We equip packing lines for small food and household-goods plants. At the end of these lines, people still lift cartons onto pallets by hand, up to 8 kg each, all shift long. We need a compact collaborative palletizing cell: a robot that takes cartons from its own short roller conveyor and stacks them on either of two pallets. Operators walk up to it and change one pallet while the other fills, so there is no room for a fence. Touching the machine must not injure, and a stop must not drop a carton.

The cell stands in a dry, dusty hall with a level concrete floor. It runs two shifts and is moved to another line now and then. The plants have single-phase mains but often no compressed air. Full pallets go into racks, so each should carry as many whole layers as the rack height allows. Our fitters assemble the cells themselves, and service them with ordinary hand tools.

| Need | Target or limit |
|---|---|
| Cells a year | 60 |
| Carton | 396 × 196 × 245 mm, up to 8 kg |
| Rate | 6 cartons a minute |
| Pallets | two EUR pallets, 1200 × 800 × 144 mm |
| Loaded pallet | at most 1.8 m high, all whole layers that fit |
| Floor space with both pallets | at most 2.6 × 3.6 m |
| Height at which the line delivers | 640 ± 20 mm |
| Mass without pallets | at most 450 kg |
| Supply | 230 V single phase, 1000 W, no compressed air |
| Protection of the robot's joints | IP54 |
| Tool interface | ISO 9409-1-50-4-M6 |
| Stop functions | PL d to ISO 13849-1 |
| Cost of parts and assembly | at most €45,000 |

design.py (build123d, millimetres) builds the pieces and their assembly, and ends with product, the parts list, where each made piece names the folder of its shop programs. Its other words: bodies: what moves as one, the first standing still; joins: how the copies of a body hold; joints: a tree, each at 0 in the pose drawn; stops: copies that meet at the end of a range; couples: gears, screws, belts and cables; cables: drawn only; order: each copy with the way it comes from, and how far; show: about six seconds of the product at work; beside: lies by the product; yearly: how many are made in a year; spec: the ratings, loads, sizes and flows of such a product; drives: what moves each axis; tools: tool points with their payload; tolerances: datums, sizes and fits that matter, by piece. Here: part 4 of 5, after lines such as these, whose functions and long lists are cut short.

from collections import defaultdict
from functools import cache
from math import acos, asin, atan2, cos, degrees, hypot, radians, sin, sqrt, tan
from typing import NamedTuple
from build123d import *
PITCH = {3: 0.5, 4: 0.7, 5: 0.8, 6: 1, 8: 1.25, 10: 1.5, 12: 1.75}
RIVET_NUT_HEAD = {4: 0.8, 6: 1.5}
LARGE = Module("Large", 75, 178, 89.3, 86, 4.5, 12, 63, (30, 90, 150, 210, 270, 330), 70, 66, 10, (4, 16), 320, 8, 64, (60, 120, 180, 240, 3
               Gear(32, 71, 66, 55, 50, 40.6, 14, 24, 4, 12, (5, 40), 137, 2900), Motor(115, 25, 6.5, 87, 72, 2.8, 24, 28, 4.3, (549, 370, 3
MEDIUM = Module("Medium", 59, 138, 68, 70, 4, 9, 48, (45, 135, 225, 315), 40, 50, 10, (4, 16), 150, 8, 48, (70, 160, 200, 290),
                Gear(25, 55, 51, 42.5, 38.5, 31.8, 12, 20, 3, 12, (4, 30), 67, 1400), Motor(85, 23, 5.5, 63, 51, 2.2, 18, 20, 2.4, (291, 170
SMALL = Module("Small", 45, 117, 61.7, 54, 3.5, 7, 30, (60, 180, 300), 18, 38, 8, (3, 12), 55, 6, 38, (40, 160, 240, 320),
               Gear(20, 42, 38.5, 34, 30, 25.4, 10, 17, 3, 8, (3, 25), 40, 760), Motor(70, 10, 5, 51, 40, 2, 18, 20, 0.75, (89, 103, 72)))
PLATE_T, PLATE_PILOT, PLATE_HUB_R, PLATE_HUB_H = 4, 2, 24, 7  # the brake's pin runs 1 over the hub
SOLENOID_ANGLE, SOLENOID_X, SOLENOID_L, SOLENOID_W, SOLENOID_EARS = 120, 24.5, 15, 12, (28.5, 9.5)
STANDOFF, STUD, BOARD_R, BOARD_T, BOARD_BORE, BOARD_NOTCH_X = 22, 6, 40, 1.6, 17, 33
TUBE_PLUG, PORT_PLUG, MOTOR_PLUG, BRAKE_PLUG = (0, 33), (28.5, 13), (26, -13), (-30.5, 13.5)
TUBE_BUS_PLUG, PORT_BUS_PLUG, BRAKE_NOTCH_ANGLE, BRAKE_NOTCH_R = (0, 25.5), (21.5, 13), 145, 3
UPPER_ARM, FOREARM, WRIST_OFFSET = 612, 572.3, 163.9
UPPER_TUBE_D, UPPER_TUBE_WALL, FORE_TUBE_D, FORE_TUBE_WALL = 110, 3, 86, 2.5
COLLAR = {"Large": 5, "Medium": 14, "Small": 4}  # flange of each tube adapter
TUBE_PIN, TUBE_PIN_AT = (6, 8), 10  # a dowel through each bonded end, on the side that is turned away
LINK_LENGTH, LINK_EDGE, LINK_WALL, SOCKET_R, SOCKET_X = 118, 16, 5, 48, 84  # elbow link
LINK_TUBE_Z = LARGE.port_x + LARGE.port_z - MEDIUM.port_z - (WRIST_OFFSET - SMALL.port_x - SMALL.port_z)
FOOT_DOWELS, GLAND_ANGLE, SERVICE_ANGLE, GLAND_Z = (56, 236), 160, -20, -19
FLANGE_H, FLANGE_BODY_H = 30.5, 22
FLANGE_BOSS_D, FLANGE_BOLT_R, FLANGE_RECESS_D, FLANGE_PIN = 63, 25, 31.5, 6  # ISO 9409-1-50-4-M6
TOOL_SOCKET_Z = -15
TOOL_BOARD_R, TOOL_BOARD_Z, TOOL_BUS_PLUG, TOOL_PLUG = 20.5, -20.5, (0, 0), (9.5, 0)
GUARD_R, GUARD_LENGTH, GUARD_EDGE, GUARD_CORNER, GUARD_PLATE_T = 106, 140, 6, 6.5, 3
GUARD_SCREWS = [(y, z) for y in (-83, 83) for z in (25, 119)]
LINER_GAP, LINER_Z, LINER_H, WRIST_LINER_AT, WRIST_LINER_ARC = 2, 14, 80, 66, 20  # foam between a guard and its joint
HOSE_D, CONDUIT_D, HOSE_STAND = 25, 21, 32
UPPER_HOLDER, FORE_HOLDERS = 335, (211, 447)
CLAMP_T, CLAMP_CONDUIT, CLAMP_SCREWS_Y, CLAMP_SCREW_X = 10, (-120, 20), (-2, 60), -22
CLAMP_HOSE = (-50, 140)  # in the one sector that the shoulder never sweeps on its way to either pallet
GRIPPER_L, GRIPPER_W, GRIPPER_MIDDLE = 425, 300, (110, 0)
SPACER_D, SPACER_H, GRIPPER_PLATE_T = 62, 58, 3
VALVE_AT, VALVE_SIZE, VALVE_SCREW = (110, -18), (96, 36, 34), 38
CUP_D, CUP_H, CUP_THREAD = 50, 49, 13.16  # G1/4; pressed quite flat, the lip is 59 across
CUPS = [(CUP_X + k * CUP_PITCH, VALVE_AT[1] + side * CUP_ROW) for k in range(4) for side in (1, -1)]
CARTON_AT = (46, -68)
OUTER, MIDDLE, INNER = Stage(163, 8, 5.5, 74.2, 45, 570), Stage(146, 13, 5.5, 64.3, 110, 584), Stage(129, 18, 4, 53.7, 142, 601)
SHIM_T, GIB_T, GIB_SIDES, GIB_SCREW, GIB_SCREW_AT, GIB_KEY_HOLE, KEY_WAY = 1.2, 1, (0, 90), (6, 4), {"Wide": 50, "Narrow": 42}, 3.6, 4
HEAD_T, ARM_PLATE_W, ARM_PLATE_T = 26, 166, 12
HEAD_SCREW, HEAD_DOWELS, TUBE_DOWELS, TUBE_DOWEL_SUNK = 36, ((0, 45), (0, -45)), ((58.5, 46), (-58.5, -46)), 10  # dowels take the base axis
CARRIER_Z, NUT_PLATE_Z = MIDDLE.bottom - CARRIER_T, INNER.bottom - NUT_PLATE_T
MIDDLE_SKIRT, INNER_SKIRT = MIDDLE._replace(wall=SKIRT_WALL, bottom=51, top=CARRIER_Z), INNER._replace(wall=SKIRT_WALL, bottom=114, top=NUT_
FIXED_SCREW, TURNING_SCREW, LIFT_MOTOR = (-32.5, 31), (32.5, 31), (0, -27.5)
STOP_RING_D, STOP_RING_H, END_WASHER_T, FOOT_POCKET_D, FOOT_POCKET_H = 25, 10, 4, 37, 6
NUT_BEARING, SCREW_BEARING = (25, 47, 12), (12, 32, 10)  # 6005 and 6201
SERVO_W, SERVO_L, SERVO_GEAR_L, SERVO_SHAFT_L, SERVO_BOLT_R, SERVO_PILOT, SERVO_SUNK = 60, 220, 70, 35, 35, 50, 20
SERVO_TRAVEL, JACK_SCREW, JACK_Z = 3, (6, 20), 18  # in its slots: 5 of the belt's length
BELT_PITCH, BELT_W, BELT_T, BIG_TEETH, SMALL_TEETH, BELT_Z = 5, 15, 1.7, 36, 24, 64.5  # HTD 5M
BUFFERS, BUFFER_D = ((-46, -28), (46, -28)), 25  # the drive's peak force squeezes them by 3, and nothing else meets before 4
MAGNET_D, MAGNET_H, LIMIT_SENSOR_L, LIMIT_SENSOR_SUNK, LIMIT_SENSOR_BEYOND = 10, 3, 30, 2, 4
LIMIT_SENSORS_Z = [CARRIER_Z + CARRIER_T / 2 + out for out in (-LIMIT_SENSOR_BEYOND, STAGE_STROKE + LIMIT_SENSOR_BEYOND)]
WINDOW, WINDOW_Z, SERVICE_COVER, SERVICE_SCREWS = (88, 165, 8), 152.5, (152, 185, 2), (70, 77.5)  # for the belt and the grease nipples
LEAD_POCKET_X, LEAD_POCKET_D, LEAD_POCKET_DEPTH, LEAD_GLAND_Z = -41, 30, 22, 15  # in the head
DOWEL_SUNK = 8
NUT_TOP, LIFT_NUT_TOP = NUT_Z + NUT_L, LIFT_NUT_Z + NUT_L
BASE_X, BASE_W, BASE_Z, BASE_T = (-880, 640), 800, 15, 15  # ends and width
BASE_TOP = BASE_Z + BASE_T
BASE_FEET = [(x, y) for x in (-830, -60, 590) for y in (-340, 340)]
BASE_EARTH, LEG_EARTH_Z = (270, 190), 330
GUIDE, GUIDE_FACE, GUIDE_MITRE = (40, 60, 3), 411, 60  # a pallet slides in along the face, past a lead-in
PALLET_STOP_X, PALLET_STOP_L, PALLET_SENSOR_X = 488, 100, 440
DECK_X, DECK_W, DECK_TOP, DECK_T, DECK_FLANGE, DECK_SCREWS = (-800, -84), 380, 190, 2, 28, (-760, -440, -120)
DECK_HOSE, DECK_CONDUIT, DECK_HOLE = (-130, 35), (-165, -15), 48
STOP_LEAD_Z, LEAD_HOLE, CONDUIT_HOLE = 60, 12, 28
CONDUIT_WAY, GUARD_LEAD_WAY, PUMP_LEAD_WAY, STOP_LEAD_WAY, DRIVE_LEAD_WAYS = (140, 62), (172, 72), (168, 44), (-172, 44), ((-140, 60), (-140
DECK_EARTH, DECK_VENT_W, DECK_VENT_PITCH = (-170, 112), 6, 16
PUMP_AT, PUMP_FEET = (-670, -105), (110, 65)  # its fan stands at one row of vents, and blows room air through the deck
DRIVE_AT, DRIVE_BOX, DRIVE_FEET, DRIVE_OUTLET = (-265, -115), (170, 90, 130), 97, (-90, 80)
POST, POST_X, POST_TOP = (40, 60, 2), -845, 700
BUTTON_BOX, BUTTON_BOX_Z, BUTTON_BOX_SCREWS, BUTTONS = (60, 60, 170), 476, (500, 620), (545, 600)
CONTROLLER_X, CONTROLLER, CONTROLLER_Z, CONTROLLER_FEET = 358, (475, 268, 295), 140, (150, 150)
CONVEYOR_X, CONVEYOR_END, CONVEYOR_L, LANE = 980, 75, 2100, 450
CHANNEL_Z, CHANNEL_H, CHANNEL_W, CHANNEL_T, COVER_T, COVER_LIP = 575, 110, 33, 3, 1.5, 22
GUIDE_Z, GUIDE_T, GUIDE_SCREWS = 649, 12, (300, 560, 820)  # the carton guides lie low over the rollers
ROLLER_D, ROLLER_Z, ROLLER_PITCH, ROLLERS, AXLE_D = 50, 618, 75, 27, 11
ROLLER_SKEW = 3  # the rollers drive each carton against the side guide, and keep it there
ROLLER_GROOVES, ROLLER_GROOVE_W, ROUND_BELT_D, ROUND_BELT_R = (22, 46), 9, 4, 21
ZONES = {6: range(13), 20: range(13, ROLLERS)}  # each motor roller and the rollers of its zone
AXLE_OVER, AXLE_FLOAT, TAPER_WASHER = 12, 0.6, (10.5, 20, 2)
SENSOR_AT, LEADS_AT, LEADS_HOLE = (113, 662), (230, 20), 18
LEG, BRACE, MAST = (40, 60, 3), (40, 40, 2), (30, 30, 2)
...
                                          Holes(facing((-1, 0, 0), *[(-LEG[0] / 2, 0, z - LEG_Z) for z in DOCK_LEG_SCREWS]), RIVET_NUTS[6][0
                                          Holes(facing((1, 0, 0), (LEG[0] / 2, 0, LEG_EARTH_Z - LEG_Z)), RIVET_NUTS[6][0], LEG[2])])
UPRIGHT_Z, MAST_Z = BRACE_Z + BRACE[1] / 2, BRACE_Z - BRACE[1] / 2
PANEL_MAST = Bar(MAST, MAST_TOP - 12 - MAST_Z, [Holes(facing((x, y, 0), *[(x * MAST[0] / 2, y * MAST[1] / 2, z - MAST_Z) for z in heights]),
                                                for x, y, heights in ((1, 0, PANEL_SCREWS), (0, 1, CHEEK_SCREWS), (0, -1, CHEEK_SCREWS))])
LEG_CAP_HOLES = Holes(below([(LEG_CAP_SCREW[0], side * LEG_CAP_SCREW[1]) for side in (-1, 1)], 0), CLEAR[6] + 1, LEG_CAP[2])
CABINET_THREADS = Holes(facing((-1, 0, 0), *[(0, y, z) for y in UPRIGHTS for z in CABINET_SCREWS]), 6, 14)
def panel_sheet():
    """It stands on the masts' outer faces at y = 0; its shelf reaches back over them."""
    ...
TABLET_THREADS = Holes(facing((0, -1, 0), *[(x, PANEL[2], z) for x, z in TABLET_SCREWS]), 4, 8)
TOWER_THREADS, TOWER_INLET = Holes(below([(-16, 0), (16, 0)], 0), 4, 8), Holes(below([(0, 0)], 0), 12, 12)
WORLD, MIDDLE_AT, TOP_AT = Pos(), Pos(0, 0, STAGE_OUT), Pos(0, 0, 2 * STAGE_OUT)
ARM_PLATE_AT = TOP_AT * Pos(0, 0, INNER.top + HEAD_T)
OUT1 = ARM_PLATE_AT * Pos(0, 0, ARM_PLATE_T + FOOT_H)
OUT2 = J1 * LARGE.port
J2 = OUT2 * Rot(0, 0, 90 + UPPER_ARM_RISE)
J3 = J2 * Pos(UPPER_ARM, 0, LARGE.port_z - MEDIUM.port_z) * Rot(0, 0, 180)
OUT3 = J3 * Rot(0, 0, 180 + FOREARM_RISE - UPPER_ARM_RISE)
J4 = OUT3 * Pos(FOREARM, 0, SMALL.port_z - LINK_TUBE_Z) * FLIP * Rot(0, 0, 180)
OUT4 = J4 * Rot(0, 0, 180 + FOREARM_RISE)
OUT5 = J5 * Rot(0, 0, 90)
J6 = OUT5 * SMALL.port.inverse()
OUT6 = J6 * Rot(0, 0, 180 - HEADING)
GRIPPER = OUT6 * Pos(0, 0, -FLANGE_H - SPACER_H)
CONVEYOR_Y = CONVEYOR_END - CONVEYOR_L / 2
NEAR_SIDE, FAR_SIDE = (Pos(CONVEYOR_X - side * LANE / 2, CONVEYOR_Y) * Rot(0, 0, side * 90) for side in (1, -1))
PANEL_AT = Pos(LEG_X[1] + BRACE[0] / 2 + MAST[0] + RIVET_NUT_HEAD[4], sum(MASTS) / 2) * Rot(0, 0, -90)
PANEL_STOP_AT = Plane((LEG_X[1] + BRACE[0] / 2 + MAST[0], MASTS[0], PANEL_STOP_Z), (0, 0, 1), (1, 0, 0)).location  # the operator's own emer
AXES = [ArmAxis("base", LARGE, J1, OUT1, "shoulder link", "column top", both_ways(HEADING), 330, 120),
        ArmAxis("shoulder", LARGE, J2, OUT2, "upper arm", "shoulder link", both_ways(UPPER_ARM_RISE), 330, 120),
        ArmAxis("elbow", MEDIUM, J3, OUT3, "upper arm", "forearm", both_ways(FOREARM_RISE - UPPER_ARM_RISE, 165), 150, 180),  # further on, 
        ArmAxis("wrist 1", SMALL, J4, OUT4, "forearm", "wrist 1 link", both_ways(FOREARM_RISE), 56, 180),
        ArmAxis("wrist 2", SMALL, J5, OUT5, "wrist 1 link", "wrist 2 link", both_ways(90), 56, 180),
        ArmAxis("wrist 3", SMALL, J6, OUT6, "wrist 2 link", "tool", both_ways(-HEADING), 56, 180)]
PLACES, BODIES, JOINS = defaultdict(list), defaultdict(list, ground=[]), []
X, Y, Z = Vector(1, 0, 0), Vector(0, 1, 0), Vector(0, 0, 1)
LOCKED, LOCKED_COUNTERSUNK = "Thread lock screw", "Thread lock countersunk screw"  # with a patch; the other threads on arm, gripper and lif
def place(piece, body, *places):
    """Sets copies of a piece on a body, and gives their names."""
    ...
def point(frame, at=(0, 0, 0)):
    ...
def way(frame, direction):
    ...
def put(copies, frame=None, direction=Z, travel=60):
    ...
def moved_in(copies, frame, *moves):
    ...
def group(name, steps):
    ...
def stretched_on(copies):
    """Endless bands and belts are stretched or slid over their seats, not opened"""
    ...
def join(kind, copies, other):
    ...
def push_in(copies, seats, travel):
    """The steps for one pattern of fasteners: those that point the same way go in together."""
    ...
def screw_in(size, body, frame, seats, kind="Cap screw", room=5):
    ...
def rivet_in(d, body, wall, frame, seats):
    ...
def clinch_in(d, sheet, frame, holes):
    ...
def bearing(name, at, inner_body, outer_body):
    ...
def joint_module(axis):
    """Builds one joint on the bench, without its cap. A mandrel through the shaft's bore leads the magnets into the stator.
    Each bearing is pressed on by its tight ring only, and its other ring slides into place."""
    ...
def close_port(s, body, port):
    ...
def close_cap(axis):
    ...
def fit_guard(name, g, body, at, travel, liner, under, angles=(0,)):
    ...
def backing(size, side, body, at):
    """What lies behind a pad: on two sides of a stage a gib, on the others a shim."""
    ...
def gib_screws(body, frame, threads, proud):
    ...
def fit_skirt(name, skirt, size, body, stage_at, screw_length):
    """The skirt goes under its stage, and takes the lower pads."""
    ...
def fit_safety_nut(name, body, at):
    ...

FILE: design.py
def build_column():
    """Each of the turning nut's bearings is pressed on by its inner ring, over a forked anvil under the nut's flange: the lower one on the bench, the upper one in the carrier.
    With the service cover off, the inner stage's nut is greased at the lower end of the working stroke; part of the way out, the turning nut is greased and the belt tensioned.
    All gibs are set from outside."""
    carrier_at, servo_at = MIDDLE_AT * Pos(0, 0, CARRIER_Z), MIDDLE_AT * Pos(*LIFT_MOTOR, MIDDLE.bottom - SERVO_SUNK)
    nut_at, screw_at, lift_nut_at = MIDDLE_AT * Pos(*FIXED_SCREW), MIDDLE_AT * Pos(*TURNING_SCREW), TOP_AT * Pos(*TURNING_SCREW)
    middle_at, inner_at, outer_at = MIDDLE_AT * Pos(0, 0, MIDDLE.bottom), TOP_AT * Pos(0, 0, INNER.bottom), Pos(0, 0, OUTER.bottom)
    nut_plate_at, foot_at, head_at = TOP_AT * Pos(0, 0, NUT_PLATE_Z), Pos(0, 0, BASE_TOP), TOP_AT * Pos(0, 0, INNER.top)
    set_screw = lambda p, body, at: screw_in((4, 6), body, at, p.thread.at, "Set screw")
    nut_bearings = [bearing("Nut bearing", nut_at * Pos(0, 0, z), "lift nut", "column middle") for z in (CARRIER_Z, MIDDLE.bottom - NUT_BEARING[2])]
    screw_bearings = [bearing("Screw bearing", screw_at * Pos(0, 0, z), "lift screw", "column middle") for z in (CARRIER_Z, MIDDLE.bottom - SCREW_BEARING[2])]
    carrier, magnet = place("Lift carrier", "column middle", carrier_at), place("Limit magnet", "column middle", carrier_at * CARRIER_HOLES["magnet"].at[0] * Pos(0, 0, -MAGNET_H))
    join("press", [b[1] for b in screw_bearings], carrier), join("glue", magnet, carrier)
    fixed_set, turning_set = place("Fixed lead screw", "ground", Pos(*FIXED_SCREW)) + place("Turning nut", "lift nut", nut_at), place("Turning lead screw", "lift screw", screw_at)
    join("press", [b[0] for b in nut_bearings], fixed_set[1:]), join("press", [b[0] for b in screw_bearings], turning_set)
    servo_pulley_at, servo_slots = MIDDLE_AT * Pos(*LIFT_MOTOR), [carrier_at * at for at in CARRIER_HOLES["servo"].at]

    def end_stop(body, at):
        ring, washer = place("Stop ring", body, at * Pos(0, 0, -STOP_RING_H)), place("End washer", body, at)
        join("glue", ring, washer)
        return [put(ring, WORLD, Z, 20), put(washer, WORLD, Z, 20), *screw_in((6, 16), body, at, [Pos(0, 0, END_WASHER_T)], LOCKED)]

    steps = [
        group("turning screw", [put(turning_set + place("Lift nut", "column top", lift_nut_at)), put(place("Nut plate", "column top", nut_plate_at), WORLD, Z, 200),
                                *screw_in((4, 16), "column top", lift_nut_at, LIFT_NUT_HOLES.at, LOCKED),
                                *fit_safety_nut("Lift safety nut", "column top", lift_nut_at * Pos(0, 0, LIFT_NUT_TOP)), *end_stop("lift screw", screw_at * Pos(0, 0, TURNING_SCREW_TOP))]),
        group("inner stage", [put(place("Inner column tube", "column top", inner_at)), put(["@turning screw"], WORLD, -Z, 220), *fit_skirt("Inner skirt", INNER_SKIRT, "Narrow", "column top", TOP_AT, 35)]),
        group("servo", [put(place("Lift servo", "column middle", servo_at) + place("Lift servo shaft", "lift servo", servo_at)),
                        put(place("Servo pulley", "lift servo", servo_pulley_at), WORLD, -Z, 40), *set_screw(SERVO_PULLEY, "lift servo", servo_pulley_at)]),
        group("fixed screw", [put(fixed_set), put(place("Nut pulley", "lift nut", nut_at), WORLD, Z, 200), *set_screw(NUT_PULLEY, "lift nut", nut_at), put(nut_bearings[0], WORLD, Z, 180)]),
        group("carrier", [put(carrier), put(magnet, WORLD, X, 10), put(screw_bearings[0], WORLD, -Z, 20),
                          put(place("Bearing spacer", "lift screw", screw_at * Pos(0, 0, CARRIER_Z + SCREW_BEARING[2])), WORLD, Z, 30), put(screw_bearings[1], WORLD, Z, 20),
                          put(["@servo"], WORLD, Z, 60), put(place("Washer M5", "column middle", *servo_slots), WORLD, -Z, 30), *screw_in((5, 16), "column middle", WORLD, [at * Pos(0, 0, 1) for at in servo_slots], LOCKED, 15),
                          *screw_in(JACK_SCREW, "column middle", carrier_at, [JACK_AT], "Set screw", JACK_SUNK),
                          put(place("Short buffer", "column middle", *[carrier_at * at for at in CARRIER_HOLES["buffers"].at]), WORLD, Z, 20),
                          put(["@fixed screw"], WORLD, -Z, 180), put(nut_bearings[1], WORLD, Z, 160), put(place("Circlip 25", "lift nut", nut_at * Pos(0, 0, MIDDLE.bottom)), WORLD, Z, 140),
                          *fit_safety_nut("Turning safety nut", "lift nut", nut_at * Pos(0, 0, NUT_TOP)), *end_stop("ground", Pos(*FIXED_SCREW, FIXED_SCREW_TOP))]),
        group("foot", [put(place("Column foot", "ground", foot_at)), put(place("Tall buffer", "ground", *above(BUFFERS, OUTER.bottom)), WORLD, Z, 20)])]
    column = [put(place("Middle column tube", "column middle", middle_at)), put(["@carrier"], WORLD, -Z, 220),
              *fit_skirt("Middle skirt", MIDDLE_SKIRT, "Wide", "column middle", MIDDLE_AT, 60), put(["@inner stage"], WORLD, Z, 560),
              put(place("Screw pulley", "lift screw", screw_at), WORLD, -Z, 40), put(place("Thin nut M10", "lift screw", screw_at * Pos(0, 0, JOURNAL_END[1] - 5)), WORLD, -Z, 20),
              stretched_on(place("Lift belt", "column middle", MIDDLE_AT * Pos(0, 0, BELT_Z))),
              put(place("Outer column tube", "ground", outer_at), WORLD, -Z, 540), put(["@foot"], WORLD, -Z, 60),
              *screw_in((6, 25), "ground", foot_at, sunk(COLUMN_FOOT_HOLES["tube"])), *screw_in((4, 10), "ground", foot_at, sunk(COLUMN_FOOT_HOLES["screw"]), LOCKED)]
    for name, size, stage, body, at in (("Outer", "Wide", OUTER, "ground", WORLD), ("Middle", "Narrow", MIDDLE, "column middle", MIDDLE_AT)):
        for side, seat in zip(spaced(4), (at * p for p in upper_pad_places(stage))):
            steps.append(group(f"{name.lower()} pad at {side:g}", [put(place(f"{size} upper glide pad", body, seat * Pos(0, 0, SHIM_T))), put(backing(size, side, body, seat), seat, -Z, 10)]))
            column.append(put([f"@{steps[-1]['group']}"], WORLD, Z, 580))
        column += [put(place(f"{name} wiper rim", body, at * Pos(0, 0, stage.top)), WORLD, Z, 580), *screw_in((5, 16), body, at * Pos(0, 0, stage.top), wiper_holes(stage).at, "Button screw"),
                   *gib_screws(body, at * Pos(0, 0, stage.bottom), upper_gib_threads(stage, size), GIB_SCREW[1] - stage.wall - SHIM_T + GIB_T)]
    column += [put(place("Service cover", "ground", outer_at * WINDOW_AT), WORLD, Y, 20),
               *screw_in((4, 8), "ground", outer_at, [at * Pos(0, 0, SERVICE_COVER[2]) for at in SERVICE_THREADS.at], "Button screw")]
    dowels, plate = place("Dowel 8x16", "column top", *[ARM_PLATE_AT * at * Pos(0, 0, -DOWEL_SUNK) for at in ARM_PLATE_HOLES["dowels"].at]), place("Arm plate", "column top", ARM_PLATE_AT)
    head, tube_dowels = place("Column head", "column top", head_at), place("Dowel 5x30", "column top", *[head_at * at for at in above(TUBE_DOWELS, -TUBE_DOWEL_SUNK)])
    head_dowels = place("Dowel 8x16", "column top", *[head_at * at for at in above(HEAD_DOWELS, HEAD_T - DOWEL_SUNK)])
    join("press", dowels, plate), join("press", head_dowels + tube_dowels, head)
    column += [put(head, WORLD), *screw_in((6, 30), "column top", head_at, sunk(HEAD_HOLES["tube"])), put(tube_dowels, WORLD, Z, 40), put(head_dowels, WORLD, Z, 30),
               put(place("Cable gland", "column top", head_at * LEAD_GLAND.at[0]), WORLD, -X, 20),
               put(plate, WORLD), *screw_in((8, 25), "column top", ARM_PLATE_AT, ARM_PLATE_HOLES["head"].at), put(dowels, WORLD, Z, 30)]
    return steps + [group("column", column)]


def build_base():
    """The welded base, and all that is screwed to it."""
    plate = place("Base plate", "ground", Pos(0, 0, BASE_Z))
    guide_places = [Plane((GUIDE_X, side * (GUIDE_FACE - GUIDE[0] / 2), BASE_TOP + GUIDE[1] / 2), side * Y, X).location for side in (-1, 1)]
    guides = place("Pallet guide", "ground", *guide_places)
    stops = place("Pallet stop", "ground", *[Plane((PALLET_STOP_X + GUIDE[0] / 2, side * GUIDE_FACE, BASE_TOP + GUIDE[1] / 2), X, side * Y).location for side in (-1, 1)])
    post, cap_plate = place("Stop button post", "ground", Pos(POST_X, 0, BASE_TOP)), place("Leg cap", "ground", Pos(POST_X, 0, POST_TOP))
    deck, end, front = place("Deck", "ground", WORLD), *[place(name, "ground", Plane((x, 0, DECK_INSIDE), Y, X).location) for name, x in (("Deck end", DECK_X[0]), ("Deck front", DECK_X[1] - DECK_T))]
    join("weld", guides + post, plate), join("weld", cap_plate, post), join("weld", end + front, deck)  # stitched MIG fillets
    in_front, drive_at = lambda *ways: facing(X, *[(DECK_X[1], y, z) for y, z in ways]), Pos(*DRIVE_AT, BASE_TOP)
    gland_seats, limit_seats = [drive_at * at for at in DRIVE_GLANDS.at], [Pos(0, 0, OUTER.bottom) * at for at in LIMIT_THREADS.at]
    join("weld", stops[:1], guides[:1]), join("weld", stops[1:], guides[1:])
    station_at, controller_at = Pos(POST_X, 0, POST_TOP + LEG_CAP[2]), Pos(CONTROLLER_X, 0, BASE_TOP)
    handle_at = Pos(CONTROLLER_X, 0, CONTROLLER_Z + CONTROLLER[2])
    feet = lambda points: above(points, BASE_TOP + 4)
    hose_guides, box_at = place("Hose guide", "ground", *above((DECK_HOSE, DECK_CONDUIT), DECK_TOP)), Pos(POST_X, -POST[1] / 2)
    join("glue", hose_guides, deck)
    button_box = place("Button box", "ground", box_at) + [name for colour, z in zip(("Green", "Red"), BUTTONS)
                                                          for name in place(f"{colour} push button", "ground", box_at * facing(-Y, (0, -BUTTON_BOX[1], z))[0])]
    sensor_seats = [at * PALLET_GUIDE.holes[0].at[0] for at in guide_places]
    return [group("deck", [put(deck), put(end, WORLD, -X, 20), put(front, WORLD, X, 20), put(hose_guides, WORLD, Z, 20),
                           put(place("Lead grommet", "ground", *facing(-X, (DECK_X[0], 0, STOP_LEAD_Z))), WORLD, -X, 10), put(place("Lead grommet", "ground", *in_front(*DECK_LEAD_WAYS)), WORLD, X, 10),
                           put(place("Conduit grommet", "ground", *in_front(CONDUIT_WAY)), WORLD, X, 10), *rivet_in(6, "ground", front, WORLD, in_front(DECK_EARTH)),
                           put(place("Earth lug", "ground", DECK_LUG), WORLD, X, 20), *screw_in((6, 20), "ground", DECK_LUG, [Pos(0, 0, 0.8)])]),
            put(plate), put(guides, WORLD), put(stops, WORLD), put(post, WORLD), put(cap_plate, WORLD), *push_in(place("Pallet sensor", "ground", *sensor_seats), sensor_seats, 10),
            put(place("Lead grommet", "ground", *[Pos(POST_X, 0, BASE_TOP) * at for at in STOP_POST.holes[0].at]), WORLD, X, 10), put(place("Base foot", "ground", *above(BASE_FEET, 0)), WORLD, -Z, 40),
            put(place("Nut M12", "ground", *above(BASE_FEET, BASE_TOP)), WORLD, Z, 30),
            put(["@column"], WORLD), *screw_in((8, 30), "ground", WORLD, above(COLUMN_BOLTS, OUTER.bottom), room=90),
            put(place("Lift limit sensor", "ground", *[at * Pos(0, 0, LIMIT_SENSOR_SUNK - OUTER.wall) for at in limit_seats]), WORLD, X, 10),
            put(place("Thin nut M8x1", "ground", *limit_seats), WORLD, X, LIMIT_SENSOR_L),
            put(place("Column hose clamp", "column top", ARM_PLATE_AT), WORLD, (Y - X).normalized(), 20), *screw_in((4, 16), "column top", ARM_PLATE_AT, CLAMP_HOLES.at, LOCKED),
            put(place("Vacuum pump", "ground", Pos(*PUMP_AT, BASE_TOP)), WORLD), put(place("Lift drive", "ground", drive_at), WORLD),
            *push_in(place("Cable gland", "ground", *gland_seats), gland_seats, 12),
            *screw_in((6, 16), "ground", WORLD, feet(PUMP_SCREWS + DRIVE_SCREWS), LOCKED), put(["@deck"], WORLD, Z, 170), *screw_in((6, 16), "ground", WORLD, above(DECK_SCREW_POINTS, BASE_TOP + DECK_T)),
            put(place("Stop station", "ground", station_at) + place("Stop button", "ground", station_at), WORLD), *screw_in((6, 12), "ground", Pos(POST_X, 0, POST_TOP), LEG_CAP_HOLES.at),
            put(button_box, WORLD, -Y), *screw_in((6, 12), "ground", box_at * Pos(0, POST[2]), BUTTON_BOX_THREADS.at, room=POST[1]),
            put(place("Docking angle", "ground", DOCK_AT), WORLD), *screw_in((8, 16), "ground", DOCK_AT, dock_sheet().holes[0].at),
            put(place("Earth lug", "ground", BASE_LUG), WORLD), *screw_in((6, 12), "ground", BASE_LUG, [Pos(0, 0, 0.8)]),
            put(place("Controller", "ground", controller_at), WORLD), *screw_in((6, 16), "ground", WORLD, feet(CONTROLLER_SCREWS)),
            put(place("Controller handle", "ground", handle_at), WORLD), *screw_in((6, 16), "ground", handle_at, sunk(HANDLE_HOLES), room=40)]


def build_conveyor():
    stands = [Pos(x, y) * Rot(0, 0, turned_by) for y in STAND_Y for x, turned_by in zip(LEG_X, (0, 180))]
    legs, caps, soles = (place(name, "ground", *[at * Pos(0, 0, z) for at in stands]) for name, z in (("Conveyor leg", LEG_Z), ("Leg cap", LEG_TOP), ("Leg foot", LEG_Z - LEG_FOOT_T)))
    crosses = place("Cross tube", "ground", *[Plane((LEG_X[0] + LEG[0] / 2, y, z), Y, X).location for y in STAND_Y for z in CROSS_Z])
    braces = place("Long brace", "ground", *[Plane((x, STAND_Y[0] - LEG[1] / 2, z), X, -Y).location for x, z in ((LEG_X[0], BRACE_Z), (LEG_X[1], BRACE_Z))])
    rail, stop_plate = place("Mast rail", "ground", Plane((LEG_X[1], RAIL_END, RAIL_Z), X, -Y).location), place("Leg cap", "ground", PANEL_STOP_AT)
    uprights = place("Cabinet upright", "ground", *[Pos(LEG_X[0], y, UPRIGHT_Z) for y in UPRIGHTS])
    mast_places, dock_leg = [Pos(LEG_X[1] + (BRACE[0] + MAST[0]) / 2, y, MAST_Z) for y in MASTS], stands[0] * Pos(0, 0, LEG_Z)
    masts = place("Panel mast", "ground", *mast_places)
    for k, leg in enumerate(legs):  # MIG fillets
        join("weld", [caps[k], soles[k], *(braces[1:] if k % 2 else braces[:1]), *crosses[k // 2 * 2:k // 2 * 2 + 2]], [leg])
    join("weld", uprights, braces[:1]), join("weld", masts, braces[1:]), join("weld", [*masts, legs[3]], rail), join("weld", stop_plate, masts[:1])
    feet = [group(f"conveyor foot {k + 1}", [put(place("Conveyor foot", "ground", at)), put(place("Nut M12", "ground", at * Pos(0, 0, LEG_Z - LEG_FOOT_T) * FLIP), WORLD, Z, 70)]) for k, at in enumerate(stands)]
    frame = [put(legs[:1]), put(crosses[:2], WORLD, X), put(legs[1:2], WORLD, X), put(braces, WORLD, -Y), put(legs[2:], WORLD, -Y), put(crosses[2:], WORLD, -Y),
             put(caps, WORLD), put(soles, WORLD, -Z), put(uprights, WORLD), put(rail, WORLD, Y), put(masts, WORLD, X), put(stop_plate, WORLD, X),
             *[put([f"@{foot['group']}"], WORLD, -Z, 60) for foot in feet],
             *rivet_in(6, "ground", legs[:1], dock_leg, CONVEYOR_LEG.holes[1].at + CONVEYOR_LEG.holes[2].at),
             *[step for mast, at, outer in zip(masts, mast_places, PANEL_MAST.holes[1:]) for step in rivet_in(4, "ground", [mast], at, PANEL_MAST.holes[0].at + outer.at)],
             put(place("Earth lug", "ground", LEG_LUG), WORLD, X, 20), *screw_in((6, 20), "ground", LEG_LUG, [Pos(0, 0, 0.8)])]
    cabinet_at, stop_at = Pos(LEG_X[0] + BRACE[0] / 2, 0), Plane((CONVEYOR_X, CONVEYOR_END, 0), Z, Y).location
    _, _, sensor_holes, cover_holes, leg_holes, lead_holes, guide_holes = channel_sheet().holes
    stop, sheets = place("End stop", "ground", stop_at), []
    for name, side in (("near channel", NEAR_SIDE), ("far channel", FAR_SIDE)):
        channel = place("Conveyor channel", "ground", side)
        sheets.append(group(name, [put(channel), *clinch_in(4, channel, side, cover_holes), *clinch_in(6, channel, side, leg_holes)]))
    sheets.append(group("end stop", [put(stop), *clinch_in(5, stop, stop_at, stop_sheet().holes[0])]))
    bed = [put(["@near channel"]), put(place("Channel grommet", "ground", *[NEAR_SIDE * at for at in lead_holes.at]), WORLD, -Z, 10)]
    for k, at in enumerate(ROLLER_PLACES):
        kind = "Motor roller" if k in ZONES else "Roller"
        PARTS[f"roller {k + 1}"] = place(kind, f"roller {k + 1}", at) + place(f"{kind} axle", "ground", at)
        if k in ZONES:
            sheets.append(group(f"motor roller {k + 1}", [put(PARTS[f"roller {k + 1}"]), put(place("Taper washer", "ground", at * Pos(0, 0, -WASHER_SEATS[0]) * FLIP), at, -Z, 20)]))
        bed.append(put([f"@motor roller {k + 1}"] if k in ZONES else PARTS[f"roller {k + 1}"], at, Z, 14))
    axles, belt_shift = ROLLER_PLACES[0], ROLLER_PITCH / 2 * sin(radians(ROLLER_SKEW))  # a belt runs square to its rollers, on opposite sides of their grooves
    belts = place("Round belt", "ground", *[ROLLER_PLACES[k] * Pos(0, 0, ROLLER_GROOVES[k % 2] + 3 - LANE / 2 + belt_shift) * Rot(0, 0, 90) for k in BELTED])
    nut_seats = [ROLLER_PLACES[k] * Pos(0, 0, -WASHER_SEATS[1]) for k in ZONES]
    bed += [put(place("Taper washer", "ground", *nut_seats), axles, -Z, 20), put(place("Thin nut M10", "ground", *[at * FLIP for at in nut_seats]), axles, -Z, 20), stretched_on(belts),
            put(["@far channel"], axles, Z, 30), put(["@end stop"], WORLD, Y),
            *screw_in((5, 8), "ground", stop_at, [at * Pos(0, 0, CHANNEL_T) for at in stop_sheet().holes[0].at], "Button screw", 40),
            put(place("Carton sensor", "ground", NEAR_SIDE * sensor_holes.at[1]), WORLD, -X, 40)]
    for side, guide in ((NEAR_SIDE, "Side guide"), (FAR_SIDE, "Deflector")):
        bed += [put(place(guide, "ground", side * Pos(0, 0, GUIDE_Z)), WORLD), *screw_in((5, 16), "ground", side, guide_holes.at, "Button screw")]
        for name in COVERS:
            bed += [put(place(f"{name} cover", "ground", side), side, Y, 30), *screw_in((4, 8), "ground", side, cover_sheet(name).holes[0].at, "Button screw")]
    steps = [*frame, put(place("Cabinet", "ground", cabinet_at), WORLD, X, 100), *screw_in((6, 12), "ground", cabinet_at * Pos(-BRACE[2], 0), CABINET_THREADS.at, room=BRACE[0]),
             put(["@roller bed"], WORLD, Z, 600), *[step for at in stands for step in screw_in((6, 16), "ground", at * Pos(0, 0, LEG_TOP), LEG_CAP_HOLES.at)]]
    tower_at = PANEL_AT * Pos(TOWER_Y, -PANEL_SHELF / 2, MAST_TOP)
    tower = [name for piece, z in (("Signal tower base", 0), ("Green signal lamp", 34), ("Red signal lamp", 92), ("Signal buzzer", 150)) for name in place(piece, "ground", tower_at * Pos(0, 0, z))]
    steps += [put(place("Tablet panel", "ground", PANEL_AT), WORLD, X), *screw_in((4, 16), "ground", PANEL_AT, panel_sheet().holes[0].at[:4], "Button screw"),
              put(place("Tablet", "ground", PANEL_AT), WORLD, X), *screw_in((4, 10), "ground", PANEL_AT * Pos(0, -PANEL[2]), TABLET_THREADS.at, "Button screw"),
              put(tower, WORLD), *screw_in((4, 10), "ground", tower_at * Pos(0, 0, -PANEL[2]), TOWER_THREADS.at, "Button screw"),
              put(place("Cable gland", "ground", tower_at * TOWER_INLET.at[0]), WORLD, -Z, 20),
              put([name for piece in ("Stop station", "Stop button") for name in place(piece, "ground", PANEL_STOP_AT * Pos(0, 0, LEG_CAP[2]))], WORLD, X),
              *screw_in((6, 12), "ground", PANEL_STOP_AT, LEG_CAP_HOLES.at)]
    for side, y, at, outer in zip((1, -1), MASTS, mast_places, PANEL_MAST.holes[1:]):
        cheek_at = Plane((at.position.X + MAST[0] / 2, y + side * (MAST[1] / 2 + RIVET_NUT_HEAD[4]) - PANEL[2] * (side < 0), 0), -X, Y).location
        steps += [put(place("Panel cheek", "ground", cheek_at), WORLD, side * Y, 20), *screw_in((4, 16), "ground", at, [seat * Pos(0, 0, RIVET_NUT_HEAD[4] + PANEL[2]) for seat in outer.at], "Button screw")]
    return [*feet, *sheets, group("roller bed", bed), group("conveyor", steps)]


def build_gripper():
    """Each cup and its elbow clamp the plate between them, with sealant on their thread."""
    plate = place("Gripper plate", "tool", GRIPPER)
    steps, under = [put(plate)], GRIPPER * Pos(0, 0, -GRIPPER_PLATE_T)
    for at in CUP_PLACES:
        steps += [put(place("Cup fitting", "tool", under * at) + place("Suction cup", "tool", under * at), WORLD, -Z, 20), put(place("Cup elbow", "tool", GRIPPER * at), WORLD, Z, 20)]
    steps += [put(place("Valve block", "tool", GRIPPER * Pos(*VALVE_AT)), WORLD), *screw_in((4, 10), "tool", under, below(VALVE_SCREWS, 0), "Button screw")]
    for angle, name, out in ((0, "Long", GRIPPER_W), (180, "Long", GRIPPER_W), (90, "Short", GRIPPER_L), (270, "Short", GRIPPER_L)):
        at = GRIPPER * Pos(*GRIPPER_MIDDLE) * Rot(0, 0, angle) * Pos(0, out / 2)
        edge = place(f"{name} gripper rim", "tool", at)
        join("glue", edge, plate)
        steps.append(put(edge, at, Y, 40))
    return [group("gripper", steps)]


def pin_in(body, pinned, seats):
    """A dowel in each end of an arm tube, flush outside."""
    pins = place(f"Dowel {TUBE_PIN[0]}x{TUBE_PIN[1]}", body, *[seat * Pos(0, 0, -TUBE_PIN[1]) for seat in seats])
    for pin, other in zip(pins, pinned):
        join("press", [pin], other)
    return push_in(pins, seats, 15)

def build_arm():
    upper_port, elbow_port, wrist_port = J2 * LARGE.port, J3 * MEDIUM.port, J4 * SMALL.port
    upper_at, fore_at = upper_port * Pos(0, 0, COLLAR["Large"]), wrist_port * Rot(0, 0, 180) * Pos(0, 0, COLLAR["Small"])
    upper_tube, fore_tube, link = place("Upper arm tube", "upper arm", upper_at), place("Forearm tube", "forearm", fore_at), place("Elbow link", "forearm", OUT3)
    adapters = place("Large tube adapter", "upper arm", upper_port), place("Medium tube adapter", "upper arm", elbow_port), place("Small tube adapter", "forearm", wrist_port * Rot(0, 0, 180))
    join("glue", adapters[0] + adapters[1], upper_tube), join("glue", adapters[2] + link, fore_tube)
    gland_at, service_at = (OUT1 * seat for seat in sunk(FOOT_HOLES["glands"]))
    flange, pin = place("Tool flange", "tool", OUT6), place("Dowel 6x12", "tool", OUT6 * Pos(-FLANGE_BOLT_R, 0, -FLANGE_H - 6))
    board, spacer = place("Tool board", "tool", OUT6 * Pos(0, 0, TOOL_BOARD_Z)), place("Gripper spacer", "tool", GRIPPER)
    plate_pins = place("Dowel 6x12", "tool", *[GRIPPER * at for at in above(GRIPPER_PINS, -GRIPPER_PLATE_T)])
    join("press", pin, flange), join("press", plate_pins, spacer), join("glue", board, flange)  # flange and board are changed as one
    steps = [step for axis in AXES for step in joint_module(axis)] + build_gripper() + [
        group("tool flange", [put(flange), put(board, OUT6, Z, 30), put(place("Tool socket", "tool", OUT6 * sunk(TOOL_HOLES["socket"])[0]), OUT6, X, 20)]),
        group("spacer", [put(spacer), put(plate_pins, WORLD, -Z, 20)]),
        group("upper tube", [put(upper_tube), put(adapters[0], upper_port, -Z), put(adapters[1], elbow_port, -Z), *pin_in("upper arm", adapters[:2], [upper_at * at for at in UPPER_TUBE_PINS.at])]),
        group("forearm tube", [put(link), put(fore_tube, OUT3, X), put(adapters[2], OUT3, X), *pin_in("forearm", (adapters[2], link), [fore_at * FORE_TUBE_PINS.at[0], OUT3 * LINK_PIN.at[0]])]),
        put(place("Arm foot", "column top", OUT1), WORLD), *screw_in((8, 20), "column top", OUT1, FOOT_HOLES["bolts"].at),
        put(place("Cable gland", "column top", gland_at), gland_at, Z, 20), put(place("Service socket", "column top", service_at), service_at, Z, 20),
        put(["@base joint"], WORLD), *close_port(LARGE, "column top", OUT1),
        put(["@shoulder joint"], OUT2), *close_port(LARGE, "shoulder link", OUT2), put(["@upper tube"], upper_port), *close_port(LARGE, "upper arm", upper_port),
        put(["@elbow joint"], elbow_port, -Z), *close_port(MEDIUM, "upper arm", elbow_port), put(["@forearm tube"], OUT3, -Z, 30), *close_port(MEDIUM, "forearm", OUT3),
        put(["@wrist 1 joint"], wrist_port, -Z, 30), *close_port(SMALL, "forearm", wrist_port), put(["@wrist 2 joint"], OUT4, -Z, 30), *close_port(SMALL, "wrist 1 link", OUT4),
        put(["@wrist 3 joint"], OUT5, -Z, 30), *close_port(SMALL, "wrist 2 link", OUT5), put(["@tool flange"], OUT6, -Z, 30), *close_port(SMALL, "tool", OUT6),
        *[step for axis in AXES for step in close_cap(axis)]]
    for body, at, name, under in (("upper arm", J3, "Upper", "Medium housing-1"), ("forearm", OUT3 * FLIP, "Forearm", link[0])):
        plate_at = at * Plane((SOCKET_X, 0, 0), Y, X).location
        steps += [*fit_guard("Elbow guard", ELBOW_GUARD, body, at, 160, f"{name} guard liner", under), put(place(f"{name} guard plate", body, plate_at), at, Z, 140),
                  *screw_in((4, 16), body, plate_at, above(GUARD_SCREWS, GUARD_PLATE_T), "Button screw")]
    switches = place("Guard switch", "upper arm", *[J3 * Plane((SOCKET_X + GUARD_PLATE_T, y, 118), Y, X).location for y in (-68, 68)])
    join("glue", switches, ["Upper guard plate-1"])
    steps += [put(switches, J3, X, 20), *fit_guard("Wrist guard", WRIST_GUARD, "wrist 2 link", J6, 70, "Wrist guard liner", "Small housing-3", (-WRIST_LINER_AT, WRIST_LINER_AT))]
    for at in (J6, J6 * Pos(0, 0, 2 * SMALL.port_z) * FLIP):
        steps += [moved_in(place("Guard strap", "wrist 2 link", at), at, 3 * X, -50 * Z, 80 * X), *screw_in((4, 16), "wrist 2 link", at, STRAP_HOLES.at, "Button screw")]
    for name, body, tube, at in HOLDERS:
        holder, tie = place(f"{name} hose holder", body, at), place(f"{name} cable tie", body, at)
        join("tie", tie, holder), join("tie", tie, [tube])
        steps += [put(holder, at, X, 20), {"put": tie, "in_place": "tied"}]
    return steps + [put(pin, WORLD, -Z, 20), put(["@spacer"], WORLD, -Z, 20), put(["@gripper"], WORLD, -Z, 40),
                    *screw_in((6, 70), "tool", GRIPPER, below(TOOL_BOLTS, -GRIPPER_PLATE_T), LOCKED)]


def load_cell():
    """Two layers of twelve cartons on one pallet, the other pallet empty, and a carton that the vacuum holds under the gripper."""
    length, width = CARTON[0] + CARTON_GAP, CARTON[1] + CARTON_GAP
    half = [Pos(-length, -(k + 0.5) * width) for k in range(2)] + [Pos((k - 0.5) * width, -width) * Rot(0, 0, 90) for k in range(4)]
    pallets = place("Pallet", "ground", Pos(*FULL_PALLET), Pos(*EMPTY_PALLET))
    steps, under = [put(pallets, WORLD, -X, 100)], [pallets[0]] * 12
    for layer in range(2):
        cartons = place("Carton", "ground", *[Pos(*FULL_PALLET, PALLET[2] + layer * CARTON[2]) * Rot(0, 0, angle) * at for angle in (0, 180) for at in half])
        JOINS.extend([carton, support, "rests"] for carton, support in zip(cartons, under))
        steps, under = steps + [put(cartons, WORLD)], cartons
    return steps + [put(place("Carton", "tool", GRIPPER * Pos(*CARTON_AT, -GRIPPER_PLATE_T - CUP_H - CARTON[2]) * Rot(0, 0, 90)), WORLD, -Y, 400)]


PARTS = {}
DOCK_AT = Pos(0, STAND_Y[0]) * Rot(0, 0, -90)
BASE_LUG, LEG_LUG = Pos(*BASE_EARTH, BASE_TOP), Plane((LEG_X[0] + LEG[0] / 2 + RIVET_NUT_HEAD[6], STAND_Y[0], LEG_EARTH_Z), -Y, X).location  # on bare metal
DECK_LUG = Plane((DECK_X[1] + RIVET_NUT_HEAD[6], *DECK_EARTH), -Z, X).location
BELTED = [k for zone in ZONES.values() for k in zone[:-1]]  # each has a belt to the next roller
ROLLER_PLACES = [Pos(CONVEYOR_X, CONVEYOR_Y + at, ROLLER_Z) * Rot(0, 0, ROLLER_SKEW) * Rot(0, 90, 0) for at in ROLLER_AT]
CUP_PORTS = [(VALVE_AT[0] + x, VALVE_AT[1] + side * VALVE_SIZE[1] / 2) for x in (-36, -12, 12, 36) for side in (1, -1)]
CUP_PLACES = [Pos(x, y) * Rot(0, 0, degrees(atan2(2 * port[1] - VALVE_AT[1] - y, port[0] - x))) for (x, y), port in zip(CUPS, CUP_PORTS)]  # each elbow points past the mouth of its port
HOLDERS = [("Upper", "upper arm", "Upper arm tube-1", J2 * Plane((UPPER_HOLDER, 0, LARGE.port_z), Y, X).location),
           *[("Forearm", "forearm", "Forearm tube-1", OUT3 * Plane((x, 0, -LINK_TUBE_Z), Y, X).location) for x in FORE_HOLDERS]]
ORDER = [*build_column(), *build_base(), *build_arm(), *build_conveyor(), put(["@conveyor"], WORLD, X, 100),
         *screw_in((6, 20), "ground", DOCK_AT, dock_sheet().holes[1].at), *load_cell()]


# ================================================================ cables and hoses
def run(d, finish, *stops):
    """Each stop: a body, a frame, a point in it and the direction there."""
    return {"d": d, "finish": finish, "through": [[body, point(frame, at), way(frame, Vector(direction).normalized())] for body, frame, at, direction in stops]}


def backward(stops):
    return [(body, frame, at, -Vector(direction)) for body, frame, at, direction in stops[::-1]]


def through_tube(axis, side):
    """From a board's plug over into the cable tube, and out at the output. The bus runs in the middle, between the two supply wires."""
    s, (x, y), top = axis.size, TUBE_PLUG if side else TUBE_BUS_PLUG, axis.size.board_z + (13 if side else 9)
    return [(axis.case, axis.at, (x + side, y, top), Z), (axis.case, axis.at, (x / 2 + side, y / 2, top + 9), (-x, -y, 0)), (axis.case, axis.at, (side, 0, s.board_z + 10), -Z),
            (axis.output, axis.output_at, (side, 0, s.tube_z + 2), -Z)]


def through_port(axis, side):
    """In at a side port, up past the bearing plate and the board, and over to the board's plug."""
    s, (x, y), top = axis.size, PORT_PLUG if side else PORT_BUS_PLUG, axis.size.board_z + 13
    rise = s.motor.d / 2 + 9 if s is not SMALL else BOARD_NOTCH_X + 4.5
    return [(axis.case, axis.at, (s.port_x - s.spigot_h, side, s.port_z + 3 * (s is SMALL)), (-1, 0, 0.6 * (s is SMALL))), (axis.case, axis.at, (rise, side + 4, max(s.port_z + 15, s.plate_z)), Z),
            (axis.case, axis.at, (rise, side + 4, top), Z), (axis.case, axis.at, ((rise + x) / 2, side + (y + 4) / 2, top + 8), (x - rise, y - 4, 0)),
            (axis.case, axis.at, (x, y + side, top if side else top - 4), -Z)]


def arm_wiring():
    base, shoulder, elbow, wrist1, wrist2, wrist3 = AXES
    gland, service = (OUT1 * at for at in FOOT_HOLES["glands"].at)
    wires = [run(4, "grey plastic", ("tool", OUT6, (TOOL_PLUG[0] + 3, 0, TOOL_BOARD_Z + 4), X), ("tool", OUT6, (SMALL.port_r - 9, 0, TOOL_SOCKET_Z), X)),
             run(3, "grey plastic", *through_tube(wrist3, 0), ("tool", OUT6, (*TOOL_BUS_PLUG, TOOL_BOARD_Z + 8), -Z)),
             run(2.4, "white plastic", ("column top", gland, (2.5, 0, -8), -Z), ("column top", OUT1, (0, 25, GLAND_Z - 8), X), ("column top", service, (0, 0, -9), Z))]
    for finish, lane in (("red plastic", -2.6), ("black plastic", 2.6), ("white plastic", 0)):  # 48 V and 0 V in 1.5 mm2, and the twisted bus pair
        link = [("forearm", OUT3, (lane, 0, -20), -Z), ("forearm", OUT3, (SOCKET_FLOOR, lane, -LINK_TUBE_Z), X)]
        wires += [run(2.4, finish, *stops) for stops in (
            [*through_tube(base, lane), ("column top", gland, (0, lane, -40), Z), ("column top", gland, (0, lane, -8), Z)],
            through_tube(shoulder, lane) + through_port(base, lane), backward(through_port(shoulder, lane)) + through_port(elbow, lane),
            through_tube(elbow, lane) + link + through_port(wrist1, lane), through_tube(wrist1, lane) + through_port(wrist2, lane), through_tube(wrist2, lane) + through_port(wrist3, lane))]
    for axis in AXES:
        s, top, (x, y) = axis.size, axis.size.board_z + 13, MOTOR_PLUG
        coil, d = (s.motor.gap_d + s.motor.d) / 4, 1.7 if s is SMALL else 2.4
        rise = max(coil, BOARD_NOTCH_X + 2)
        for finish, at, pin in (("yellow plastic", -2.5, y + 3.5), ("blue plastic", -5, y), ("brown plastic", -7.5, y - 3.5)):
            wires.append(run(d, finish, *[(axis.case, axis.at, p, v) for p, v in (((coil, at, s.stack_top + s.motor.winding), Z), ((rise, at, s.board_z - 2), Z), ((rise, at, top), Z),
                                                                                  (((rise + x) / 2, (at + pin) / 2, top + 7), (x - rise, pin - at, 0)), ((x, pin, top), -Z))]))
        for finish, side in (("red plastic", -1), ("black plastic", 1)):  # the brake's lead comes up through the board's notch, and is plugged in from above
            notch = polar(BOARD_R - 1, BRAKE_NOTCH_ANGLE + side)
            wires.append(run(1, finish, (axis.case, axis.at, (*polar(SOLENOID_X + 9, SOLENOID_ANGLE + 2 * side), s.plate_z + PLATE_T + SOLENOID_W), Z),
                             (axis.case, axis.at, (*notch, s.board_z - 1), Z), (axis.case, axis.at, (*notch, s.board_z + 9), Z), (axis.case, axis.at, (BRAKE_PLUG[0] - side, BRAKE_PLUG[1], s.board_z + 9), -Z)))
    return wires


CONDUIT_RISE = [("ground", WORLD, (-280, DECK_CONDUIT[1], 55), X), ("ground", WORLD, (*DECK_CONDUIT, DECK_TOP - 10), Z), ("ground", WORLD, (-152, 30, 500), (0, 0.4, 1)),
                ("column middle", WORLD, (-150, 95, 660), Z), ("column middle", WORLD, (-146, 14, 950), (0.05, -0.3, 1))]


def outside_lines():
    """Hose and conduit lie in loops under the deck and beside the column, which give it the rest of its stroke. A loop over the gripper lets wrist 3 turn."""
    rubber, valve_top = "black rubber", (VALVE_AT[0] - 30, VALVE_AT[1], VALVE_SIZE[2])
    gland = OUT1 * FOOT_HOLES["glands"].at[0]
    holders = [(body, at, (tube_d / 2 + HOSE_STAND, 0, 0), Z) for (_, body, _, at), tube_d in zip(HOLDERS, (UPPER_TUBE_D, FORE_TUBE_D, FORE_TUBE_D))]
    behind_wrist = ("forearm", OUT3, (FOREARM + 10, 72, -LINK_TUBE_Z), X)
    hose_rise = [("ground", WORLD, (-175, 105, 95), (0.6, -1, 0)), ("ground", WORLD, (*DECK_HOSE, DECK_TOP), Z),
                 ("ground", WORLD, (-108, 105, 510), (0.15, 0.15, 1)), ("column middle", WORLD, (-38, 122, 830), (0.05, 0.05, 1)), ("column top", ARM_PLATE_AT, (*CLAMP_HOSE, ARM_PLATE_T / 2), Z),
                 ("column top", WORLD, (-79, 158, 1348), (-0.1, -0.05, 1)), ("upper arm", J2, (88, 216, -57), (0.33, -0.21, 0.9)), ("upper arm", J2, (200, 128, 68), (1, -0.7, 0.3)), holders[0]]
    inline_plug = [("upper arm", J2, (x, 112, 150), -X) for x in (450, 420)]
    lines = [
        run(HOSE_D, rubber, ("ground", Pos(*PUMP_AT, BASE_TOP), (185, 0, 90), X), ("ground", WORLD, (-352, 80, 120), Y), ("ground", WORLD, (-270, 160, 110), X), *hose_rise,
            ("upper arm", J2, (567, 149, 74), (1, 0.45, -0.2)), ("upper arm", J2, (735, 212, 28), (1, -0.1, -0.5)), ("forearm", OUT3, (-110, 132, -45), (1, 0.1, -0.15)),
            ("forearm", OUT3, (40, 125, -LINK_TUBE_Z), (1, -0.25, 0)), *holders[1:], behind_wrist),
        run(14, rubber, behind_wrist, ("wrist 1 link", J6, (50, -120, 30), (-1, 0, 0.1)), ("wrist 2 link", J6, (-85, -92, 100), (-0.1, 0.15, 1)),
            ("wrist 2 link", J6, (-74, -46, 150), (0.25, 1, 0)), ("wrist 2 link", J6, (-63, 0, 105), -Z), ("wrist 2 link", J6, (-63, 0, 10), -Z),
            ("tool", GRIPPER, (66, 58, 48), (0.3, 1, -0.2)), ("tool", GRIPPER, (135, 104, 44), X), ("tool", GRIPPER, (184, 46, 50), -Y), ("tool", GRIPPER, (120, -10, 70), (-1, -0.25, 0)), ("tool", GRIPPER, valve_top, -Z)),
        run(CONDUIT_D, rubber, ("ground", WORLD, (CONTROLLER_X - 80, 60, CONTROLLER_Z), -Z), *[("ground", WORLD, (x, *CONDUIT_WAY), -X) for x in (150, DECK_X[1], -290)],
            ("ground", WORLD, (-365, 62, 55), -Y), *CONDUIT_RISE, ("column top", ARM_PLATE_AT, (*CLAMP_CONDUIT, 14), Z)),
        run(7, rubber, ("column top", ARM_PLATE_AT, (*CLAMP_CONDUIT, 8), Z), ("column top", gland, (0, 0, 15), -Z), ("column top", gland, (0, 0, -8), -Z)),
        run(5, rubber, ("upper arm", J3, (SOCKET_X + GUARD_PLATE_T + 12, 68, 128), X), ("upper arm", J2, (505, -100, 152), (0, -1, 0.1)), ("upper arm", J2, (437, -174, 156), -X),
            ("upper arm", J2, (325, -100, 152), (-0.6, 1, 0)), ("upper arm", J2, (312, -5, 152), Y), ("upper arm", J2, (UPPER_HOLDER - 10, 70, 108), (0.2, 0.5, -1))),
        run(5, rubber, ("upper arm", J3, (SOCKET_X + GUARD_PLATE_T + 12, -68, 128), X), *inline_plug, ("upper arm", J2, (UPPER_HOLDER + 30, 90, 105), (-1, -0.1, -0.4)), *backward(hose_rise),
            *[("ground", WORLD, (x, *GUARD_LEAD_WAY), X) for x in (-115, DECK_X[1], 150)], ("ground", WORLD, (CONTROLLER_X - 50, 95, CONTROLLER_Z), Z)),
        run(13, rubber, *inline_plug),
        run(4.5, rubber, ("tool", OUT6, (SMALL.port_r + 8, 0, TOOL_SOCKET_Z), X), ("tool", GRIPPER, (100, -40, 66), (1, 0, -0.3)), ("tool", GRIPPER, (VALVE_AT[0] + 30, VALVE_AT[1] - 8, VALVE_SIZE[2]), -Z))]
    for at, (x, y) in zip(CUP_PLACES, CUP_PORTS):  # one tube from the valve block to each cup
        lines.append(run(6, "blue plastic", ("tool", GRIPPER * at, (12, 0, 17), X), ("tool", GRIPPER, (x, y, 14), (0, VALVE_AT[1] - y, 0))))
    return lines


def spiral(body, frame, top, drawn_out):
    """Two turns of the servo's spiral lead; from one of its ends it is drawn out to the other stage."""
    return [(body, frame, (*circle_of(21, [angle], LIFT_MOTOR)[0], top - (angle - 180) / 7), (*polar(1, angle + 90), -2 if angle == drawn_out else -0.4)) for angle in range(180, 900, 90)]


def cell_wiring():
    grey, earth, tray, hollow = "dark grey plastic", "#9acd32 plastic", LEG_X[0] + 45, CONVEYOR_X - LANE / 2 - LEADS_AT[1]
    box = lambda x, y: ("ground", WORLD, (CONTROLLER_X + x, y, CONTROLLER_Z), -Z)
    at = lambda *stops: [("ground", WORLD, p, v) for p, v in stops]
    front, back, hole_y, head = sum(UPRIGHTS) / 2 + CABINET[1] / 2, sum(UPRIGHTS) / 2 - CABINET[1] / 2 - CABINET_GLAND_L, CONVEYOR_END - LEADS_AT[0], TOP_AT * Pos(0, 0, INNER.top)
    into_channel = lambda dx, dy: at(((tray + 3 * dx, front + CABINET_GLAND_L, 500 + 3 * dy), Y), ((hollow + dx, hole_y + dy, CHANNEL_Z - 12), Z), ((hollow + dx, hole_y + dy, CHANNEL_Z + 6), Z))
    up_the_mast = lambda dy: at(((tray + 100 + dy, back, 400), -Y), ((LEG_X[1] - 120, MASTS[0] - 60 + 1.4 * dy, 400), (1, -1, 0)),
                                ((LEG_X[1] + 45, MASTS[1] + 50 + dy, RAIL_Z), Z), ((LEG_X[1] + 35, MASTS[1] + 50 + dy, 900), Z))
    to_axle = lambda k, side: [*at(((hollow - 8, CONVEYOR_Y + ROLLER_AT[k] - AXLE_SHIFT + 40 * side, ROLLER_Z + 12), -side * Y)), ("ground", ROLLER_PLACES[k], (0, 0, -LANE / 2 - AXLE_OVER), Z)]
    (infeed_motor, pick_motor), strip, far_hole_y = ZONES, hollow - 6, CONVEYOR_END - CONVEYOR_L + LEADS_AT[0]
    roller_leads = [run(5, grey, *into_channel(2.6, -1.6), *at(((hollow - 8, hole_y - 40, ROLLER_Z + 12), -Y)), *to_axle(pick_motor, 1)),
                    run(9, "black rubber", *at(((tray, back, 520), -Y), ((strip, back - 120, CHANNEL_Z - 12), -Y), ((strip, -1400, CHANNEL_Z - 14), -Y), ((strip, -1540, CHANNEL_Z - 40), (0, -1, -0.3)),
                                               ((strip, -1700, CHANNEL_Z - 105), -Y), ((hollow, far_hole_y, CHANNEL_Z - 15), Z), ((hollow, far_hole_y, CHANNEL_Z + 12), Z)), *to_axle(infeed_motor, -1))]
    up_into = lambda x, y: (*box(x, y)[:3], Z)
    along = lambda way_, *xs: at(*[((x, *way_), -X) for x in xs])
    sensor_z, sensor_x, (low_z, high_z) = GUIDE[1] / 2 + BASE_TOP, OUTER.width / 2 - OUTER.wall + LIMIT_SENSOR_SUNK + LIMIT_SENSOR_L, LIMIT_SENSORS_Z
    drive_front, drive_back = DRIVE_AT[0] + DRIVE_BOX[0] / 2, DRIVE_AT[0] - DRIVE_BOX[0] / 2
    pallet_leads = [run(4, grey, *at(((PALLET_SENSOR_X, side * (GUIDE_FACE - GUIDE[0] - 22), sensor_z), -side * Y), ((PALLET_SENSOR_X, side * 220, BASE_TOP + 4), -side * Y)), up_into(PALLET_SENSOR_X - CONTROLLER_X, side * 90))
                    for side in (-1, 1)]
    return [run(7, grey, *at(((drive_back + 11, *DRIVE_OUTLET), -X), ((drive_back - 18, *DRIVE_OUTLET), -X), ((-400, -52, 68), Y)), *CONDUIT_RISE,
                ("column top", head, (CLAMP_CONDUIT[0], 12, -45), (0.1, -0.2, 1)), ("column top", head, (-INNER.width / 2 - 18, 0, LEAD_GLAND_Z), X),
                ("column top", head, (LEAD_POCKET_X - LEAD_POCKET_D / 2, 0, LEAD_GLAND_Z), X), ("column top", head, (-35, 0, -8), -Z),
                *spiral("column top", TOP_AT, 555, 810), *spiral("column middle", MIDDLE_AT, 440, 180), ("column middle", MIDDLE_AT, (*LIFT_MOTOR, MIDDLE.bottom - SERVO_SUNK + SERVO_L), -Z)),
            run(3, grey, *at(((sensor_x, 0, low_z), X)), up_into(-200, 20)),
            run(3, grey, *at(((sensor_x, 0, high_z), X), ((sensor_x + 9, 10, high_z), Y), ((sensor_x - 4, 50, high_z - 40), -Z), ((sensor_x - 4, 50, CONTROLLER_Z), -Z), ((sensor_x + 22, 50, CONTROLLER_Z - 26), X)),
                up_into(-200, 50)),
            *[run(7, grey, box(x, -60), *along(way_, 110, DECK_X[1], drive_front + 18, drive_front - 11)) for x, way_ in zip((-100, -160), DRIVE_LEAD_WAYS)],
            run(7, grey, box(-120, 90), *along(PUMP_LEAD_WAY, 150, DECK_X[1], PUMP_AT[0] + 100), *at(((PUMP_AT[0] - 45, PUMP_AT[1] + 30, BASE_TOP + 126), -Y))),
            run(3.6, earth, box(-215, -120), *at(((100, DECK_EARTH[0], 90), -X), ((-50, DECK_EARTH[0], 70), -X)), ("ground", DECK_LUG, (15.5, 0, 2), -X)),
            run(6, grey, box(-110, -90), *along(STOP_LEAD_WAY, 150, DECK_X[1], -420), *at(((-490, -85, 50), Y), ((-560, 0, STOP_LEAD_Z), -X), ((DECK_X[0] + 6, 0, STOP_LEAD_Z), -X), ((POST_X + 20, 0, STOP_LEAD_Z), -X), ((POST_X, 0, 100), Z),
                                             ((POST_X, 0, POST_TOP - 60), Z), ((POST_X + 22, 0, POST_TOP - 30), X), ((POST_X + 32, 0, POST_TOP + LEG_CAP[2]), Z))),
            run(5, grey, *at(((POST_X + 15, -POST[1] / 2 - 25, BUTTON_BOX_Z + BUTTON_BOX[2]), Z), ((POST_X + 27, -POST[1] / 2 - 20, POST_TOP + LEG_CAP[2]), Z))), *pallet_leads,
            run(6, grey, *at(((tray + 90, back, 380), -Y), ((LEG_X[1] + 35, MASTS[0] + 60, 420), (0.3, -0.3, 1)), ((LEG_X[1] + 70, MASTS[0] + 40, 650), Z), ((LEG_X[1] + 75, MASTS[0] + 40, PANEL_STOP_Z - 40), Z))),
            run(20, "black rubber", box(190, -60), *at(((665, -140, 80), (1, -0.5, 0)), ((tray + 40, front - 55, CABINET_Z), Z))),
            run(3.6, earth, box(-20, 110), ("ground", BASE_LUG, (15.5, 0, 2), -X)), run(3.6, earth, *at(((tray, front, LEG_EARTH_Z), Y)), ("ground", LEG_LUG, (15.5, 0, 2), -X)),
            *roller_leads, run(4, grey, *into_channel(0, 3), *at(((hollow, CONVEYOR_END - SENSOR_AT[0] - 6, SENSOR_AT[1]), Y))),
            run(7, grey, *up_the_mast(0), *[("ground", PANEL_AT, (TOWER_Y, -PANEL_SHELF / 2, MAST_TOP + z), Z) for z in (-25, 11)]),
            run(7, grey, *up_the_mast(10)[:-1], ("ground", PANEL_AT, (TOWER_Y - 10, 30, MAST_TOP - 185), Z))]


# ================================================================ pieces, joints and drives
def made(name, material, finish):
    return {name: {"folder": name.lower().replace(" ", "_"), "material": material, "finish": finish}}


def bought(name, sold_as, material=None, finish=None, grams=None, **more):
    return {name: {key: value for key, value in dict(bought=sold_as, material=material, finish=finish, grams=grams, **more).items() if value is not None}}


def tapped(holes, pitch=None):
    return [{"male": False, "d": holes.d, "pitch": pitch or PITCH[holes.d], "from": point(at), "to": point(at, (0, 0, -holes.depth))} for at in holes.at]


def thread(d, z0, z1, pitch=None, male=True):
    return [{"male": male, "d": d, "pitch": pitch or PITCH[d], "from": [0, 0, z0], "to": [0, 0, z1]}]


ALUMINIUM, CAST, PROFILE, STEEL = "aluminium 6061-T6", "aluminium A356", "aluminium 6082-T6", "mild steel S235"
ARM_GREY, CAP_BLUE, GUARD_RED, FRAME_GREY, BLACK = "#85878a paint", "#9fb9d0 paint", "#c4341f paint", "#3b3d40 paint", "#18181a paint"
RED_PLASTIC, BLACK_ANODISED = GUARD_RED.replace("paint", "plastic"), "#1c1c1e anodised aluminium"
